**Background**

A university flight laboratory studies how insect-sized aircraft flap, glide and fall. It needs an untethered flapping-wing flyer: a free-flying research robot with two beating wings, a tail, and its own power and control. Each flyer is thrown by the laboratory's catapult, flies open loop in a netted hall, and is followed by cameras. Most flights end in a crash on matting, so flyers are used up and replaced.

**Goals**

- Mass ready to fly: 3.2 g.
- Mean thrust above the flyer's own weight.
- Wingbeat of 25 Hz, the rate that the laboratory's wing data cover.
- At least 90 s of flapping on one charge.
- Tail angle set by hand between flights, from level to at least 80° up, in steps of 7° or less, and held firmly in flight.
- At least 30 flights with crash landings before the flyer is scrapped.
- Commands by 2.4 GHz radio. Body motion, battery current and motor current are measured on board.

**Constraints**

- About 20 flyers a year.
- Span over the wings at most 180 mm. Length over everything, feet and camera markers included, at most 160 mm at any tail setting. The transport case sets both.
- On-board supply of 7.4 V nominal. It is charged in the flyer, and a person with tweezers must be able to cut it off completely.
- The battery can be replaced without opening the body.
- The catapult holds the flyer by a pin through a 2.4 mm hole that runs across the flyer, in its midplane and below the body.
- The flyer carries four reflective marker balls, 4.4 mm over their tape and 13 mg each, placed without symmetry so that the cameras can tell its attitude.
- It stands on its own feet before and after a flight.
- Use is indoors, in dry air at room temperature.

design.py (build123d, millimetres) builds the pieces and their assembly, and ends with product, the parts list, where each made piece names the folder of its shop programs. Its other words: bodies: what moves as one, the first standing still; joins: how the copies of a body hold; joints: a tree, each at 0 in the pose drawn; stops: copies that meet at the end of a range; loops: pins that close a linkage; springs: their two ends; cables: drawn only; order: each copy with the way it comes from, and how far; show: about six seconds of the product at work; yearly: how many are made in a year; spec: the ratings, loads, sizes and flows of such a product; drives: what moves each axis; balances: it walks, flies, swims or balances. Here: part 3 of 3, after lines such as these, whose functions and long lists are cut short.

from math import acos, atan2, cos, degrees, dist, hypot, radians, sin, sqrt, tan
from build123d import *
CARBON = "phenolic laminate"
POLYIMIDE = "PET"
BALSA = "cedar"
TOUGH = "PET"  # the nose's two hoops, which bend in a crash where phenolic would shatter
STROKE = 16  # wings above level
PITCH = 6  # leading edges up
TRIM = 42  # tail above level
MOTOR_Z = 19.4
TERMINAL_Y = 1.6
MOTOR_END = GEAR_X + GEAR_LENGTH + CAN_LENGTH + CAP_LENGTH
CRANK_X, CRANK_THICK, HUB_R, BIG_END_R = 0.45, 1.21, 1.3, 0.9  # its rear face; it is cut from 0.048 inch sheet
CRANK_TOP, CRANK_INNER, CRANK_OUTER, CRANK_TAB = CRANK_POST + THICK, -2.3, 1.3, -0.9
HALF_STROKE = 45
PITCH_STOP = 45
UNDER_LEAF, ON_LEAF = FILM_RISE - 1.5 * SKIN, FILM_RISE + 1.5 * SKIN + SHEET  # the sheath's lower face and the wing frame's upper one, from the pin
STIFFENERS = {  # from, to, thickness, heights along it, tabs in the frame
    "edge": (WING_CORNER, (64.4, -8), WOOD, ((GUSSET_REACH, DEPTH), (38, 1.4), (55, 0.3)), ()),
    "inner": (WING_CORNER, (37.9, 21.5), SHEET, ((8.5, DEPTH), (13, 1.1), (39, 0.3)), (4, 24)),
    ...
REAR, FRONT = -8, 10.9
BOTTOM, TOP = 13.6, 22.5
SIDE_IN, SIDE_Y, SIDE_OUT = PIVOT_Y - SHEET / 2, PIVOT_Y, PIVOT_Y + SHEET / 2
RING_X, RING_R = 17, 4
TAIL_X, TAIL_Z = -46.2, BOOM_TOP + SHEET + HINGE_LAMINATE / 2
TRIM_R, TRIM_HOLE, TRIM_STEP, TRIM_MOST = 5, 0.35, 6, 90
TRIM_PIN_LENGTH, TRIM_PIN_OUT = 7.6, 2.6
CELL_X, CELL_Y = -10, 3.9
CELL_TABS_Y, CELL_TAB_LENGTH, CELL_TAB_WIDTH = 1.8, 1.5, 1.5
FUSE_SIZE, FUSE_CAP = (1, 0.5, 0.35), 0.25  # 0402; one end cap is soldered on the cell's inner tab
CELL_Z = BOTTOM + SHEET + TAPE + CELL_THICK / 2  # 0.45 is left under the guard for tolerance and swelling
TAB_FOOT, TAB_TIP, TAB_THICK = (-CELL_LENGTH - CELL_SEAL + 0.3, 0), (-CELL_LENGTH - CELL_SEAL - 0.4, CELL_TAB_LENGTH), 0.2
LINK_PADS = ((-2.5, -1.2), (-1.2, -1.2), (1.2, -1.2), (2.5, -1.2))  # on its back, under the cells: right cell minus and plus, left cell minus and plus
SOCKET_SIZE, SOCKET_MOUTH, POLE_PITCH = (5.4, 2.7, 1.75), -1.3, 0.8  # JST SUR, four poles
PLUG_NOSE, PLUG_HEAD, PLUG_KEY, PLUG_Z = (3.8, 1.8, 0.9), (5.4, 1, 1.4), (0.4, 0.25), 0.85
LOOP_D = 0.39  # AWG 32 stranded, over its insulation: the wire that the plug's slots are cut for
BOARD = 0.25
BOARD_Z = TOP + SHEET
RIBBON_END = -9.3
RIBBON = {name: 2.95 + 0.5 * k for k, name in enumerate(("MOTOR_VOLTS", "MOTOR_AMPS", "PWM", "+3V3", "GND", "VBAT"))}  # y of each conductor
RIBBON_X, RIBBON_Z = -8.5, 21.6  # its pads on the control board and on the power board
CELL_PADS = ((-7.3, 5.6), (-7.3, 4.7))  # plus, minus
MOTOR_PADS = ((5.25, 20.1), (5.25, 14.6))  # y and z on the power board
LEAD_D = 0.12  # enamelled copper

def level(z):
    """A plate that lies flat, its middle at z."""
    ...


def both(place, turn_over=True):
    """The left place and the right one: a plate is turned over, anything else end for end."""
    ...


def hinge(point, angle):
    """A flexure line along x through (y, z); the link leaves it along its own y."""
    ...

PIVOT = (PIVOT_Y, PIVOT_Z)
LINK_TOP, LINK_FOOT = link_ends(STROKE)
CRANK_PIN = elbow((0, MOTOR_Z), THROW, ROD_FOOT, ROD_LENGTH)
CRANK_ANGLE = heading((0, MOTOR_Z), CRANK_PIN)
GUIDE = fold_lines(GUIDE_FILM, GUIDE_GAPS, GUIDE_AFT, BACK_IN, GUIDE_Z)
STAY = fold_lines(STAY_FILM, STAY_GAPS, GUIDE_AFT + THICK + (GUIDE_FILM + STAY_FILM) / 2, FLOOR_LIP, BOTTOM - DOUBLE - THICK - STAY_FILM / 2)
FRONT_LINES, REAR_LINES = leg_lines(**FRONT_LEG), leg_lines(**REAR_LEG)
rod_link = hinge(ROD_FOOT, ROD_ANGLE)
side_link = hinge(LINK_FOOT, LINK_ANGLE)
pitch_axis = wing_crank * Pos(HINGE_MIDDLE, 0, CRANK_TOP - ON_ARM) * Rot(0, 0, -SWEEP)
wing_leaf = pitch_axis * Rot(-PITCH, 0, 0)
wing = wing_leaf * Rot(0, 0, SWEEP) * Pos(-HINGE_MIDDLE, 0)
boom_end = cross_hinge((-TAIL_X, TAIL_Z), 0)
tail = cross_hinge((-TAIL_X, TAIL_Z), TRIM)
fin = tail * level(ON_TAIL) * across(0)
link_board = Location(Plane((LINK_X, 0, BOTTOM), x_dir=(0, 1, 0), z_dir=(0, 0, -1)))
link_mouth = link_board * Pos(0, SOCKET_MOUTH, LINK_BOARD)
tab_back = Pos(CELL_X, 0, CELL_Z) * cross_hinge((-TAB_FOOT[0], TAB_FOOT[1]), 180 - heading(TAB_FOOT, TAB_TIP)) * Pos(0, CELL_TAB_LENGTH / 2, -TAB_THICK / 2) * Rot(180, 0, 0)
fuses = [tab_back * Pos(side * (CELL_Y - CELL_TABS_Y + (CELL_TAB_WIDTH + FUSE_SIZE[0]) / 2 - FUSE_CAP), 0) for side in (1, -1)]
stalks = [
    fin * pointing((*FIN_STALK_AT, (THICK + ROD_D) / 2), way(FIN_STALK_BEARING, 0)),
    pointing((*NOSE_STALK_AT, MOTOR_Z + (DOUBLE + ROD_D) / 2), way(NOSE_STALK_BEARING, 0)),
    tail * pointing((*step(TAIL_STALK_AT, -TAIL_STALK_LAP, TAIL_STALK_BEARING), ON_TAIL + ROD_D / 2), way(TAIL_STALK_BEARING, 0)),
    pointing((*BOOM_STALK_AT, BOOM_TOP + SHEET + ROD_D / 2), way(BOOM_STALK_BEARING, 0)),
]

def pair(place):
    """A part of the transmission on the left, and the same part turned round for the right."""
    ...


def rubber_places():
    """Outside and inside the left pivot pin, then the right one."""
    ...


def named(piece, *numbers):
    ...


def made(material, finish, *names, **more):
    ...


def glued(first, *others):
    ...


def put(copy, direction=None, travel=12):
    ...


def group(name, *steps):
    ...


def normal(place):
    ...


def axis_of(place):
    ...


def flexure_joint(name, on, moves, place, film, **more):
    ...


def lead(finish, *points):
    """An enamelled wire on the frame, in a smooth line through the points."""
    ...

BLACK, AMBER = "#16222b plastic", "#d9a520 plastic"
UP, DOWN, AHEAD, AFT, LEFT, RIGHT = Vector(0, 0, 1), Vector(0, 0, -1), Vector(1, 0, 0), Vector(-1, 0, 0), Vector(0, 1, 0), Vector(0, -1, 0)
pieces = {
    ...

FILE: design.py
    **made(CARBON, BLACK, "Washer", "Connecting rod", "Blade skin", "Post skin", "Platform", "Slider arm", "Slider yoke", "Slider beam",
           "Lower guide skin", "Upper guide skin", "Lower stay skin", "Upper stay skin", "Guide cap", "Guide spacer", "Guide shelf", "Link skin", "Link eye", "Cap strip",
           "Wing crank", "Crank rib", "Crank gusset", "Front hinge skin", "Rear hinge skin", "Hinge spacer", "Pitch stop", "Hinge eye", "Hinge lug", "Outer lug",
           "Wing frame", "Root stiffener", "Inner stiffener", "Outer stiffener", "Chord stiffener", "Corner gusset", "Side panel", "Sill", "Back panel", "Bulkhead",
           "Motor plate", "Pivot frame", "Motor cradle", "Nose ring", "Top panel", "Front floor", "Rear floor", "Guard", "Cell tray", "Cell stop", "Boom side",
           "Boom top", "Boom bottom", "Boom leaf", "Tail leaf", "Tail key", "Tailplane", "Fin", "Rocker", "Rocker brace", "Front bracket", "Rear bracket", "Long stalk"),
    **made("aluminium 6061-T6", "aluminium", "Crank"),
    **made(TOUGH, BLACK, "Nose hoop", "Nose bow"),
    **made(BALSA, "#16222b paint", "Edge stiffener"),
    **made("foam", "grey foam", "Cell tape"),
    **made("spring steel", "blackened steel", "Leg", "Rear leg", "Front foot", "Rear foot"),
    **made("rubber NBR", "black rubber", "Pin grip"),
    **made("rubber NR", "#d9a520 rubber", "Pivot flexure"),
    **made(POLYIMIDE, AMBER, "Link flexure", "Rod flexure", "Guide flexure", "Guide end flexure", "Stay flexure", "Stay end flexure", "Pitch flexure", "Tail flexure", flexible=True),
    **made("PET", "clear", "Wing membrane", "Tail membrane", "Fin membrane"),
    **made("stainless steel 303", "stainless steel", "Crank pin"),
    **made("stainless steel 304", "stainless steel", "Hinge pin", "Pivot pin", "Link pin"),
    **made("stainless steel 304", "blackened steel", "Trim pin", "Short stalk"),
    **made("copper", "copper", "Front ankle", "Rear ankle", "Antenna"),
    **made("nickel silver", "nickel silver", "Counterpoise"),
    **made(BALSA, "maple", "Launcher tab"),
    **made("FR4", "#6f6a34 plastic", "Control board", "Power board", "Link board"),
}

bodies = {
    "frame": ["Top panel-1"],
    "crank": ["Motor shaft-1", "Crank-1", "Crank pin-1", "Washer-1"],
    "rod": ["Connecting rod-1", "Rod flexure-1", *named("Blade skin", 1, 2)],
    "slider": ["Platform-1", *named("Post skin", 1, 2), *named("Slider arm", 1, 2), *named("Slider yoke", 1, 2), *named("Slider beam", 1, 2),
               *named("Cap strip", 1, 2), *named("Guide cap", 1, 3), "Guide spacer-1", "Guide flexure-1", "Stay flexure-1"],
    "upper guide": ["Guide end flexure-1", *named("Upper guide skin", 1, 2)],
    "lower guide": named("Lower guide skin", 1, 2),
    "upper stay": ["Stay end flexure-1", *named("Upper stay skin", 1, 2)],
    "lower stay": named("Lower stay skin", 1, 2),
    "tail": ["Tailplane-1", "Tail flexure-1", *named("Tail leaf", 1, 2), *named("Tail key", 1, 2), "Tail membrane-1", "Fin-1", "Fin membrane-1",
             *named("Rocker", 1, 2), "Rocker brace-1", "Long stalk-1", "Short stalk-1", *named("Marker", 1, 3)],
    "trim pin": ["Trim pin-1"],
    "link plug": ["Link plug-1"],
}

# Glue is cyanoacrylate, but for the sheet adhesive in the laminates and under the membranes, and the cell tape's own.
joins = [
    ["Crank-1", "Motor shaft-1", "press"], ["Crank pin-1", "Crank-1", "press"], *glued("Crank pin-1", "Washer-1"),
    *glued("Connecting rod-1", *named("Blade skin", 1, 2)),
    *glued("Rod flexure-1", *named("Blade skin", 1, 2), *named("Post skin", 1, 2)),
    *glued("Platform-1", *named("Slider arm", 1, 2), *named("Slider beam", 1, 2), *named("Guide cap", 1, 3), "Guide spacer-1"),
    *glued("Guide flexure-1", "Guide cap-1", "Guide spacer-1", *named("Lower guide skin", 1, 2), *named("Upper guide skin", 1, 2)),
    *glued("Stay flexure-1", "Guide cap-3", "Guide spacer-1", *named("Lower stay skin", 1, 2), *named("Upper stay skin", 1, 2)),
    *glued("Guide end flexure-1", "Guide cap-2", "Guide shelf-1", *named("Upper guide skin", 1, 2)),
    *glued("Stay end flexure-1", "Guide cap-4", "Guide spacer-2", *named("Upper stay skin", 1, 2)),
    *glued("Slider yoke-2", "Guide cap-1"), *glued("Back panel-1", "Guide shelf-1", "Guide cap-2"), *glued("Guide spacer-2", "Rear floor-1", "Guide cap-4"),
    *[named(piece, 1, 2) + ["glue"] for piece in ("Lower guide skin", "Lower stay skin", "Boom leaf", "Tail leaf")],
    *[join for yoke in named("Slider yoke", 1, 2) for join in glued(yoke, "Platform-1", *named("Post skin", 1, 2), *named("Slider arm", 1, 2))],
    *glued("Gearhead-1", "Motor plate-1", "Motor cradle-1", *named("Bulkhead", 1, 2)), *glued("Motor can-1", "Nose ring-1"),
    *glued("Motor cradle-1", "Motor plate-1", *named("Bulkhead", 1, 2)),
    *glued("Pivot frame-1", "Rear floor-1"),
    *glued("Top panel-1", "Back panel-1", "Motor plate-1", "Pivot frame-1", *named("Bulkhead", 1, 2), "Control board-1"),
    *glued("Front floor-1", *named("Bulkhead", 1, 2), "Nose ring-1", "Launcher tab-1"),
    *glued("Back panel-1", "Rear floor-1", "Power board-1", "Guard-1"),
    *glued("Cell tray-1", "Rear floor-1", "Cell stop-1", "Cell tape-1", "Link board-1"), *glued("Cell stop-1", "Guard-1"),
    *glued("Nose bow-1", "Nose ring-1"), *glued("Nose hoop-1", "Bulkhead-2", "Nose ring-1", "Nose bow-1"),
    *glued("Boom top-1", "Boom leaf-2", "Short stalk-2"), *glued("Boom bottom-1", "Guard-1"),
    *glued("Tail flexure-1", *named("Boom leaf", 1, 2), *named("Tail leaf", 1, 2)),
    *glued("Tailplane-1", "Tail leaf-1", *named("Tail key", 1, 2), "Fin-1", *named("Rocker", 1, 2), "Short stalk-1"),
    *glued("Tailplane-1", "Tail membrane-1"), *glued("Fin-1", "Fin membrane-1", "Long stalk-1"), *glued("Nose hoop-1", "Long stalk-2"),
    *glued("Rocker brace-1", *named("Rocker", 1, 2)),
    *[[marker, stalk, "glue"] for marker, stalk in zip(named("Marker", 1, 2, 3, 4), named("Long stalk", 1, 2) + named("Short stalk", 1, 2))],
    *glued("Boom side-1", "Pin grip-1"),
    ["Antenna-1", "Control board-1", "solder"], ["Counterpoise-1", "Control board-1", "solder"], ["Link socket-1", "Link board-1", "solder"],
]

joints = [
    {"name": "crank", "type": "hinge", "on": "frame", "moves": "crank", "at": [CRANK_X, 0, MOTOR_Z], "axis": [1, 0, 0], "lifted": True},
    flexure_joint("guide end", "frame", "upper guide", GUIDE["end"], "Guide end flexure-1"),
    flexure_joint("guide foot", "lower guide", "slider", GUIDE["foot"], "Guide flexure-1"),
    flexure_joint("guide knee", "upper guide", "lower guide", GUIDE["upper"], "Guide flexure-1"),
    flexure_joint("stay end", "frame", "upper stay", STAY["end"], "Stay end flexure-1"),
    flexure_joint("stay knee", "upper stay", "lower stay", STAY["upper"], "Stay flexure-1"),
    flexure_joint("rod flexure", "slider", "rod", rod_link, "Rod flexure-1"),
    {"name": "trim pin", "type": "slide", "on": "frame", "moves": "trim pin", "at": [TAIL_X, 0, TAIL_Z - TRIM_R], "axis": [0, -1, 0], "range": [0, TRIM_PIN_LENGTH], "comes_out": True,
     "holds_by": ["Pin grip-1", "Trim pin-1"]},
    {"name": "link plug", "type": "slide", "on": "frame", "moves": "link plug", "at": list((link_mouth * level(PLUG_Z)).position), "axis": [-1, 0, 0], "range": [0, PLUG_NOSE[1] + 1],
     "comes_out": True, "holds_by": ["Link socket-1", "Link plug-1"]},
    flexure_joint("tail trim", "frame", "tail", boom_end, "Tail flexure-1", range=[-TRIM, TRIM_MOST - TRIM], after={"trim pin": TRIM_PIN_LENGTH}, holds_by=["Trim pin-1", "Rocker-1"]),
]

loops = [{"between": ["rod", "crank"], **axis_of(hinge(CRANK_PIN, 0))}, {"between": ["lower stay", "slider"], **axis_of(STAY["foot"]), "flexes": "Stay flexure-1"}]
stops, springs, wing_cranks, wing_steps = [], [], [], []

for n, side, out in ((1, "left", LEFT), (2, "right", RIGHT)):
    link_skins, link_eyes, strips, front_skins, rear_skins, eyes = (
        named(piece, 2 * n - 1, 2 * n) for piece in ("Link skin", "Link eye", "Pivot flexure", "Front hinge skin", "Rear hinge skin", "Hinge eye"))
    lugs, cheeks = [f"Hinge lug-{n}", f"Outer lug-{n}"], [f"Crank rib-{n}", f"Crank gusset-{n}"]
    stiffeners = edge, inner, outer, root, chord = [f"{name.capitalize()} stiffener-{n}" for name in STIFFENERS]
    link, arm, vane = pair(side_link)[n - 1], both(pitch_axis, False)[n - 1], both(wing_leaf, False)[n - 1]
    span = Plane(arm).x_dir * out.Y
    bodies[f"{side} link"] = [f"Link flexure-{n}", *link_skins, *link_eyes]
    bodies[f"{side} wing crank"] = [f"Wing crank-{n}", *cheeks, f"Pivot pin-{n}", f"Link pin-{n}", f"Pitch flexure-{n}", *front_skins, f"Pitch stop-{n}", *eyes]
    bodies[f"{side} wing"] = [f"Wing frame-{n}", *rear_skins, f"Hinge spacer-{n}", f"Wing membrane-{n}", *stiffeners, f"Corner gusset-{n}", *lugs, f"Hinge pin-{n}"]
    joins += [
        *glued(f"Link flexure-{n}", f"Slider arm-{n}", f"Cap strip-{n}", *link_skins), *glued(f"Slider arm-{n}", f"Cap strip-{n}"),
        *[join for eye in link_eyes for join in glued(eye, *link_skins)],
        *glued(f"Wing crank-{n}", *cheeks, front_skins[1], f"Pitch stop-{n}", *eyes),
        *glued(f"Pitch flexure-{n}", *front_skins), *glued(*front_skins), *glued(f"Hinge spacer-{n}", *rear_skins),
        *glued(f"Wing frame-{n}", rear_skins[0], f"Wing membrane-{n}", *stiffeners, *lugs),
        *glued(f"Corner gusset-{n}", edge, inner, chord), *glued(edge, outer), *glued(root, inner, chord, *lugs),
        *glued(f"Sill-{n}", *strips, "Motor plate-1", "Pivot frame-1"),
        *glued(f"Side panel-{n}", f"Sill-{n}", "Top panel-1", "Back panel-1", "Front floor-1", "Rear floor-1", "Motor plate-1", "Pivot frame-1", *named("Bulkhead", 1, 2)),
        *glued(f"Boom side-{n}", "Boom top-1", "Boom bottom-1", "Back panel-1"),
        *glued(f"Cell-{n}", "Cell tape-1"), [f"Cell fuse-{n}", f"Cell-{n}", "solder"], *glued("Nose ring-1", f"Leg-{n}"),
        *glued(f"Front bracket-{n}", "Nose hoop-1", f"Leg-{n}"), *glued(f"Front ankle-{n}", f"Leg-{n}", f"Front foot-{n}"),
        *glued(f"Rear bracket-{n}", "Rear floor-1", f"Rear leg-{n}"), *glued(f"Rear ankle-{n}", f"Rear leg-{n}", f"Rear foot-{n}"),
    ]
    joints += [
        {"name": f"{side} stroke", "type": "hinge", "on": "frame", "moves": f"{side} wing crank", **axis_of(pair(hinge(PIVOT, 0))[n - 1])},
        flexure_joint(f"{side} link", "slider", f"{side} link", link, f"Link flexure-{n}"),
        flexure_joint(f"{side} pitch", f"{side} wing crank", f"{side} wing", arm, f"Pitch flexure-{n}",
                      range=[PITCH - PITCH_STOP, PITCH + PITCH_STOP], holds_by="load"),
    ]
    loops.append({"between": [f"{side} link", f"{side} wing crank"], **axis_of(pair(hinge(LINK_TOP, 0))[n - 1])})
    # Each rubber strip is glued on the sill and in its slot of the wing crank.
    springs += [{"copy": strip, "from": ["frame", list((place * Pos(0, -CRANK_TOP)).position)],
                 "to": [f"{side} wing crank", list((place * hinge((0, 0), STROKE) * Pos(0, CRANK_TOP)).position)]} for strip, place in zip(strips, rubber_places()[2 * n - 2:])]
    stops += [{"joint": f"{side} pitch", "at": PITCH + PITCH_STOP, "between": [f"Wing frame-{n}", f"Pitch stop-{n}"]},
              {"joint": f"{side} pitch", "at": PITCH - PITCH_STOP, "between": [rear_skins[1], f"Pitch stop-{n}"]}]
    wing_cranks += [
        group(f"{side} crank", put(f"Wing crank-{n}"), put(f"Pitch stop-{n}", -Plane(arm).y_dir, 6), put(strips, -normal(arm)), put(f"Sill-{n}", AFT),
              put(cheeks[0], AHEAD), put(cheeks[1], AFT)),
        group(f"{side} linkage", put(f"Slider arm-{n}"), put(f"Link flexure-{n}", -out), put(f"Cap strip-{n}", -out), put(link_skins[0], normal(link)),
              put(link_skins[1], -normal(link)), put(link_eyes, Plane(link).y_dir), put(f"@{side} crank", out), put(f"Link pin-{n}", AFT)),
    ]
    wing_steps += [
        group(f"{side} sheath", put(f"Hinge spacer-{n}"), put(rear_skins[0], normal(vane)), put(rear_skins[1], -normal(vane))),
        group(f"{side} pitch spring", put(f"Pitch flexure-{n}"), put(front_skins[0], normal(arm)), put(front_skins[1], -normal(arm))),
        # The covering is bonded on stretched, with its bare patch already cut out, and is then trimmed round the frame.
        group(f"{side} vane", put(f"Wing frame-{n}"), put(f"Wing membrane-{n}", -normal(vane)), put(f"@{side} sheath", -normal(vane)),
              *[put(part, normal(vane)) for part in (*lugs, chord, outer, root, edge, inner, f"Corner gusset-{n}")],
              put(f"@{side} pitch spring", -Plane(vane).y_dir, 4), put(eyes, -Plane(arm).y_dir, 4), put(f"Hinge pin-{n}", -span)),
        put(f"@{side} vane", Plane(arm).y_dir, 8),
    ]

leg_steps = []
for n in (1, 2):
    for end, lines, leg in (("Front", FRONT_LINES, "Leg"), ("Rear", REAR_LINES, "Rear leg")):
        along = normal(both(lines["leg"], False)[n - 1])
        leg_steps += [group(f"{end} gear {n}", put(f"{end} ankle-{n}"), put(f"{leg}-{n}", along), put(f"{end} foot-{n}", normal(both(lines["foot"], False)[n - 1]))),
                      put(f"{end} bracket-{n}", DOWN), put(f"@{end} gear {n}", -along)]


def fold_steps(name, lines):
    return [put(f"{name.capitalize()} flexure-1"), put(f"{name.capitalize()} end flexure-1", Plane(lines["upper"]).y_dir),
            *[put(f"{link.capitalize()} {name} skin-{k}", face * normal(lines[link])) for link in ("lower", "upper") for k, face in ((1, 1), (2, -1))]]


order = [
    put("Front floor-1"), put(named("Bulkhead", 1, 2), UP), put("Motor cradle-1", UP), put("Motor plate-1", DOWN),
    # The crank is pressed on with a fork behind the gearhead's shaft, so that the gears take no load.
    group("crank", put("Crank-1"), put("Crank pin-1", AHEAD)),
    group("motor", put(["Gearhead-1", "Motor can-1", "Brush cap-1", "Motor shaft-1"]), put("@crank", AFT)),
    put("@motor", AHEAD, 25),
    # Skins go on their film while it lies flat on the lay-up pins; they are drawn as it is folded afterwards
    group("rod unit", put("Rod flexure-1"), put("Blade skin-1", normal(rod_link)), put("Blade skin-2", -normal(rod_link)), put("Post skin-1", LEFT), put("Post skin-2", RIGHT),
          put("Connecting rod-1", Plane(rod_link).y_dir), put("Slider yoke-1", AHEAD), put("Slider yoke-2", AFT)),
    group("guide", *fold_steps("guide", GUIDE), put("Guide cap-1", AHEAD), put("Guide cap-2", UP), put("Guide shelf-1", DOWN)),
    group("stay", *fold_steps("stay", STAY), put("Guide spacer-1", AHEAD), put("Guide spacer-2", UP), put("Guide cap-3", AFT), put("Guide cap-4", DOWN)),
    *wing_cranks,
    group("transmission", put("Platform-1"), put("@rod unit", UP), put("@guide", AFT), put("@stay", AFT), put("@left linkage", LEFT), put("@right linkage", RIGHT),
          put(named("Slider beam", 1, 2), DOWN)),
    put("@transmission", AFT, 20), {"put": ["Washer-1"], "path": [[-1, 0, 0], [0, 0, 8]]}, put("Pivot frame-1", AFT), put(named("Pivot pin", 1, 2), AFT),
    put("Side panel-1", LEFT, 15), put("Side panel-2", RIGHT, 15), put("Back panel-1", AFT), put("Rear floor-1", AFT), put("Top panel-1", UP),
    # The ribbon is soldered to both boards while they lie flat on the bench; then they are folded over the body's edge.
    group("controller", put("Control board-1"), put(["Antenna-1", "Counterpoise-1"], UP)),
    put("@controller", UP), put("Power board-1", AFT),
    group("nose", put("Nose hoop-1"), put("Nose ring-1", UP), put("Nose bow-1", AHEAD, 15)),
    put("@nose", AHEAD, 20),
    group("link", put("Link board-1"), put(["Link socket-1", "Link plug-1"], DOWN)),
    group("tray", put("Cell tray-1"), put("@link", DOWN), put("Cell tape-1", UP)),
    put("@tray", AFT), put("Guard-1", AFT), put("Cell stop-1", UP),
    group("boom", put("Boom bottom-1"), put("Boom side-1", LEFT), put("Boom side-2", RIGHT), put("Boom top-1", UP), put("Pin grip-1", LEFT)),
    put("@boom", AFT, 20),
    group("rockers", put("Rocker brace-1"), put("Rocker-1", LEFT), put("Rocker-2", RIGHT)),
    group("tail hinge", put("Tail flexure-1"), put("Boom leaf-1", UP), put("Boom leaf-2", DOWN), put("Tail leaf-1", normal(tail)), put("Tail leaf-2", -normal(tail))),
    group("fin", put("Fin-1"), put("Fin membrane-1", -normal(fin))),
    group("tail unit", put("Tailplane-1"), put("Tail membrane-1", -normal(tail)), put("@fin", normal(tail)), put("@tail hinge", -normal(tail)),
          put(named("Tail key", 1, 2), -normal(tail))),
    put("@tail unit", UP), put("@rockers", -normal(tail)), put("Trim pin-1", RIGHT),
    *wing_steps,
    put("Launcher tab-1", DOWN), *leg_steps,
    put("Long stalk-1", normal(fin)), put("Long stalk-2", UP), put("Short stalk-1", normal(tail)), put("Short stalk-2", UP),
    *[put(marker, normal(stalk), 6) for marker, stalk in zip(named("Marker", 1, 2, 3, 4), stalks)],
    # The cells go in last, clear of the tape, and are pressed down on it; to change one, it is peeled off and its tabs are unsoldered.
    *[group(f"cell {n}", put(f"Cell-{n}"), put(f"Cell fuse-{n}", AFT)) for n in (1, 2)],
    *[{"put": [f"@cell {n}"], "path": [[0, 0, 0.25], [-14, 0, 0]]} for n in (1, 2)],
]

# Supply: two 8 mAh cells in series, 7.4 V, 0.19 A while flapping and 0.45 A at the motor's peak; two leads to J1 of the control board, then a 0.1 ohm shunt.
# Each cell has a 0.5 A fuse on its inner tab, ahead of every lead. Four short leads run from the cells to the back of the link board, away from its keyed socket.
# The link plug's loop, which is pressed into the slots of its two outer poles, puts the cells in series.
# With the plug out the flyer is off, and the charger's plug goes in its place and charges each cell by itself, but refuses one below the maker's lowest voltage. Nothing is clipped to the tabs.
# The cells have no protection chip, so the plug is drawn after each flight, with a second pair of tweezers on the socket.
# 3.3 V, 20 mA: regulator U3 on the control board, for the controller with its radio, the inertial sensor (SPI), both current amplifiers and the driver's logic pins.
# U3 shuts down under 2.8 V a cell, and the motor with it; a capacitor carries it through the dip at the start.
# 7.4 V, 3.3 V, ground, PWM and the motor's two measurements cross the ribbon from J2 of the control board to J1 of the power board.
# 6.1 V at the motor under load, 1 A: regulator U1 on the power board, set by its feedback resistor, for the driver U2 (1.7 A); the motor takes 0.2 A, and 0.49 A at its peak, by two leads from J2. Its shunt lies in the return.
# There is no brake, encoder or stop button: the controller ramps the motor up, and stops it on a radio command, a timer, low cell voltage or the current of a jammed wing. Another command steps it on, a little at a time, until the wings are up.
# The leads are soldered at their ends and tacked to the panels with glue, and tabs, fuses and link pads are sealed with silicone; neither is drawn
RED, BARE = "#c0452a plastic", "copper"
ON_TOP, ON_BACK, ON_MOTOR = BOARD_Z + BOARD + LEAD_D / 2, REAR - BOARD - LEAD_D / 2, MOTOR_END + 0.3 + LEAD_D / 2
TABS_X, TABS_Z = CELL_X + TAB_TIP[0], CELL_Z + CELL_TAB_LENGTH + LEAD_D / 2
OUTER_TAB, BESIDE = CELL_Y + CELL_TABS_Y, SIDE_OUT + 0.2
ON_TABS = [(tab_back * Pos(side * OUTER_TAB, 0, LEAD_D / 2)).position for side in (1, -1)]
ON_FUSES = [(fuse * Pos(side * (FUSE_SIZE[0] - FUSE_CAP) / 2, 0, FUSE_SIZE[2] + LEAD_D / 2)).position for side, fuse in zip((1, -1), fuses)]
ON_LINK = [(link_board * Pos(*pad, -LEAD_D / 2)).position for pad in LINK_PADS]
plug_back, LOOP_R = link_mouth * Pos(0, -PLUG_HEAD[1], PLUG_Z), 1.5 * POLE_PITCH
PLUG_LOOP = [["link plug", list((plug_back * Pos(*at)).position), list(along)]
             for at, along in (((-LOOP_R, -LOOP_D / 2), AFT), ((0, -LOOP_D / 2 - LOOP_R), LEFT), ((LOOP_R, -LOOP_D / 2), AHEAD))]
cables = [
    lead(RED, (TABS_X, OUTER_TAB, TABS_Z), (-20.6, 5.6, 18.9), (-18, 5.5, 19.8), (-12.4, 5.5, 21.7), (-9.8, 5.6, 23.7), (-8.1, 5.6, 23.7), (*CELL_PADS[0], ON_TOP)),
    lead(BARE, (TABS_X, -OUTER_TAB, TABS_Z), (-20.4, -5, 18.7), (-17, -2.4, 19.5), (-15, 2.4, 19.8), (-11, 2.8, 21.4), (-10.3, 3.5, 24.3), (-8.3, 4.4, 24.2), (*CELL_PADS[1], ON_TOP)),
    *[lead(BARE, tab, (-22.4, side * 5.5, 15.7), (-21.8, side * 4.4, 14.7), (-21, side * 3.1, 14.1), pad) for side, tab, pad in zip((1, -1), ON_TABS, (ON_LINK[3], ON_LINK[0]))],
    *[lead(BARE, fuse, (-22.6, side * 3.1, 15.7), (-21.9, side * 2.2, 14.7), (-21, side * 1.4, 14.1), pad) for side, fuse, pad in zip((1, -1), ON_FUSES, (ON_LINK[2], ON_LINK[1]))],
    {"d": LOOP_D, "finish": RED, "through": PLUG_LOOP},
    *[lead(BARE, (RIBBON_X, y, ON_TOP), (RIBBON_END - 0.1, y, ON_TOP + 0.15), (RIBBON_END - 0.7, y, TOP), (RIBBON_END - 0.1, y, RIBBON_Z + 0.1), (ON_BACK, y, RIBBON_Z)) for y in RIBBON.values()],
    lead(RED, (ON_BACK, *MOTOR_PADS[0]), (-9, 6, 20.2), (-8.6, 7.5, 19.6), (-7.4, 7.7, 17.8), (-6, 7, 15.6), (-4, BESIDE, 14.4), (0, BESIDE, 14.3), (10.4, BESIDE, 14.4), (13, 5.8, 15.8),
         (RING_X, 4.5, 17.4), (20.6, 3.4, 17.9), (22.5, 2.3, 18.8), (ON_MOTOR, TERMINAL_Y, MOTOR_Z)),
    lead(BARE, (ON_BACK, *MOTOR_PADS[1]), (-9.1, 5.6, 15.2), (-8.5, 7.3, 15), (-6, BESIDE, 14.1), (0, BESIDE, 13.9), (10.4, BESIDE, 13.9), (13, 5.4, 15), (RING_X, 4.4, 16.4),
         (20.4, 2.4, 16.4), (22.3, 0.2, 17.2), (22.6, -1.2, 18.7), (ON_MOTOR, -TERMINAL_Y, MOTOR_Z)),
]

show = [{"move": {"trim pin": TRIM_PIN_LENGTH}, "seconds": 0.5}, {"move": {"tail trim": -3 * TRIM_STEP}, "seconds": 0.6}, {"move": {"trim pin": 0}, "seconds": 0.5}]
for quarter, feather in enumerate([1, 0, -1, 0] * 3):
    show.append({"move": {"crank": 90 * quarter - CRANK_ANGLE, **{f"{side} pitch": PITCH + feather * PITCH_STOP for side in ("left", "right")}}, "seconds": 0.36, "steady": True})

product = {
    "name": "Untethered flapping-wing flyer",
    "yearly": 20,
    "pieces": pieces,
    "bodies": bodies,
    "joins": joins,
    "joints": joints,
    "loops": loops,
    "stops": stops,
    "springs": springs,
    "drives": [{"joint": "crank", "by": ["Gearhead-1", "Motor shaft-1"], "rated": 0.003, "peak": 0.007, "speed": 9000}],
    "balances": True,
    "order": order,
    "cables": cables,
    "show": show,
    "spec": {
        "grams": 3.22,
        "volts": 7.4,
        # At 25 Hz the two wings' drag is 2.4 N mm on average over a stroke, and the air's peak load on each is 0.065 N, 53 mm out.
        "work": [{"drive": "crank", "by": "motor", "out": "left stroke", "travel": 2 * HALF_STROKE, "newtons": 2.4, "rated": 3}],
        "loads": [{"on": f"Wing frame-{n}", "newtons": 0.065, "way": list(normal(vane)), "at": list((vane * Pos(53, 0, ON_LEAF)).position)} for n, vane in enumerate(both(wing), 1)],
    },
}
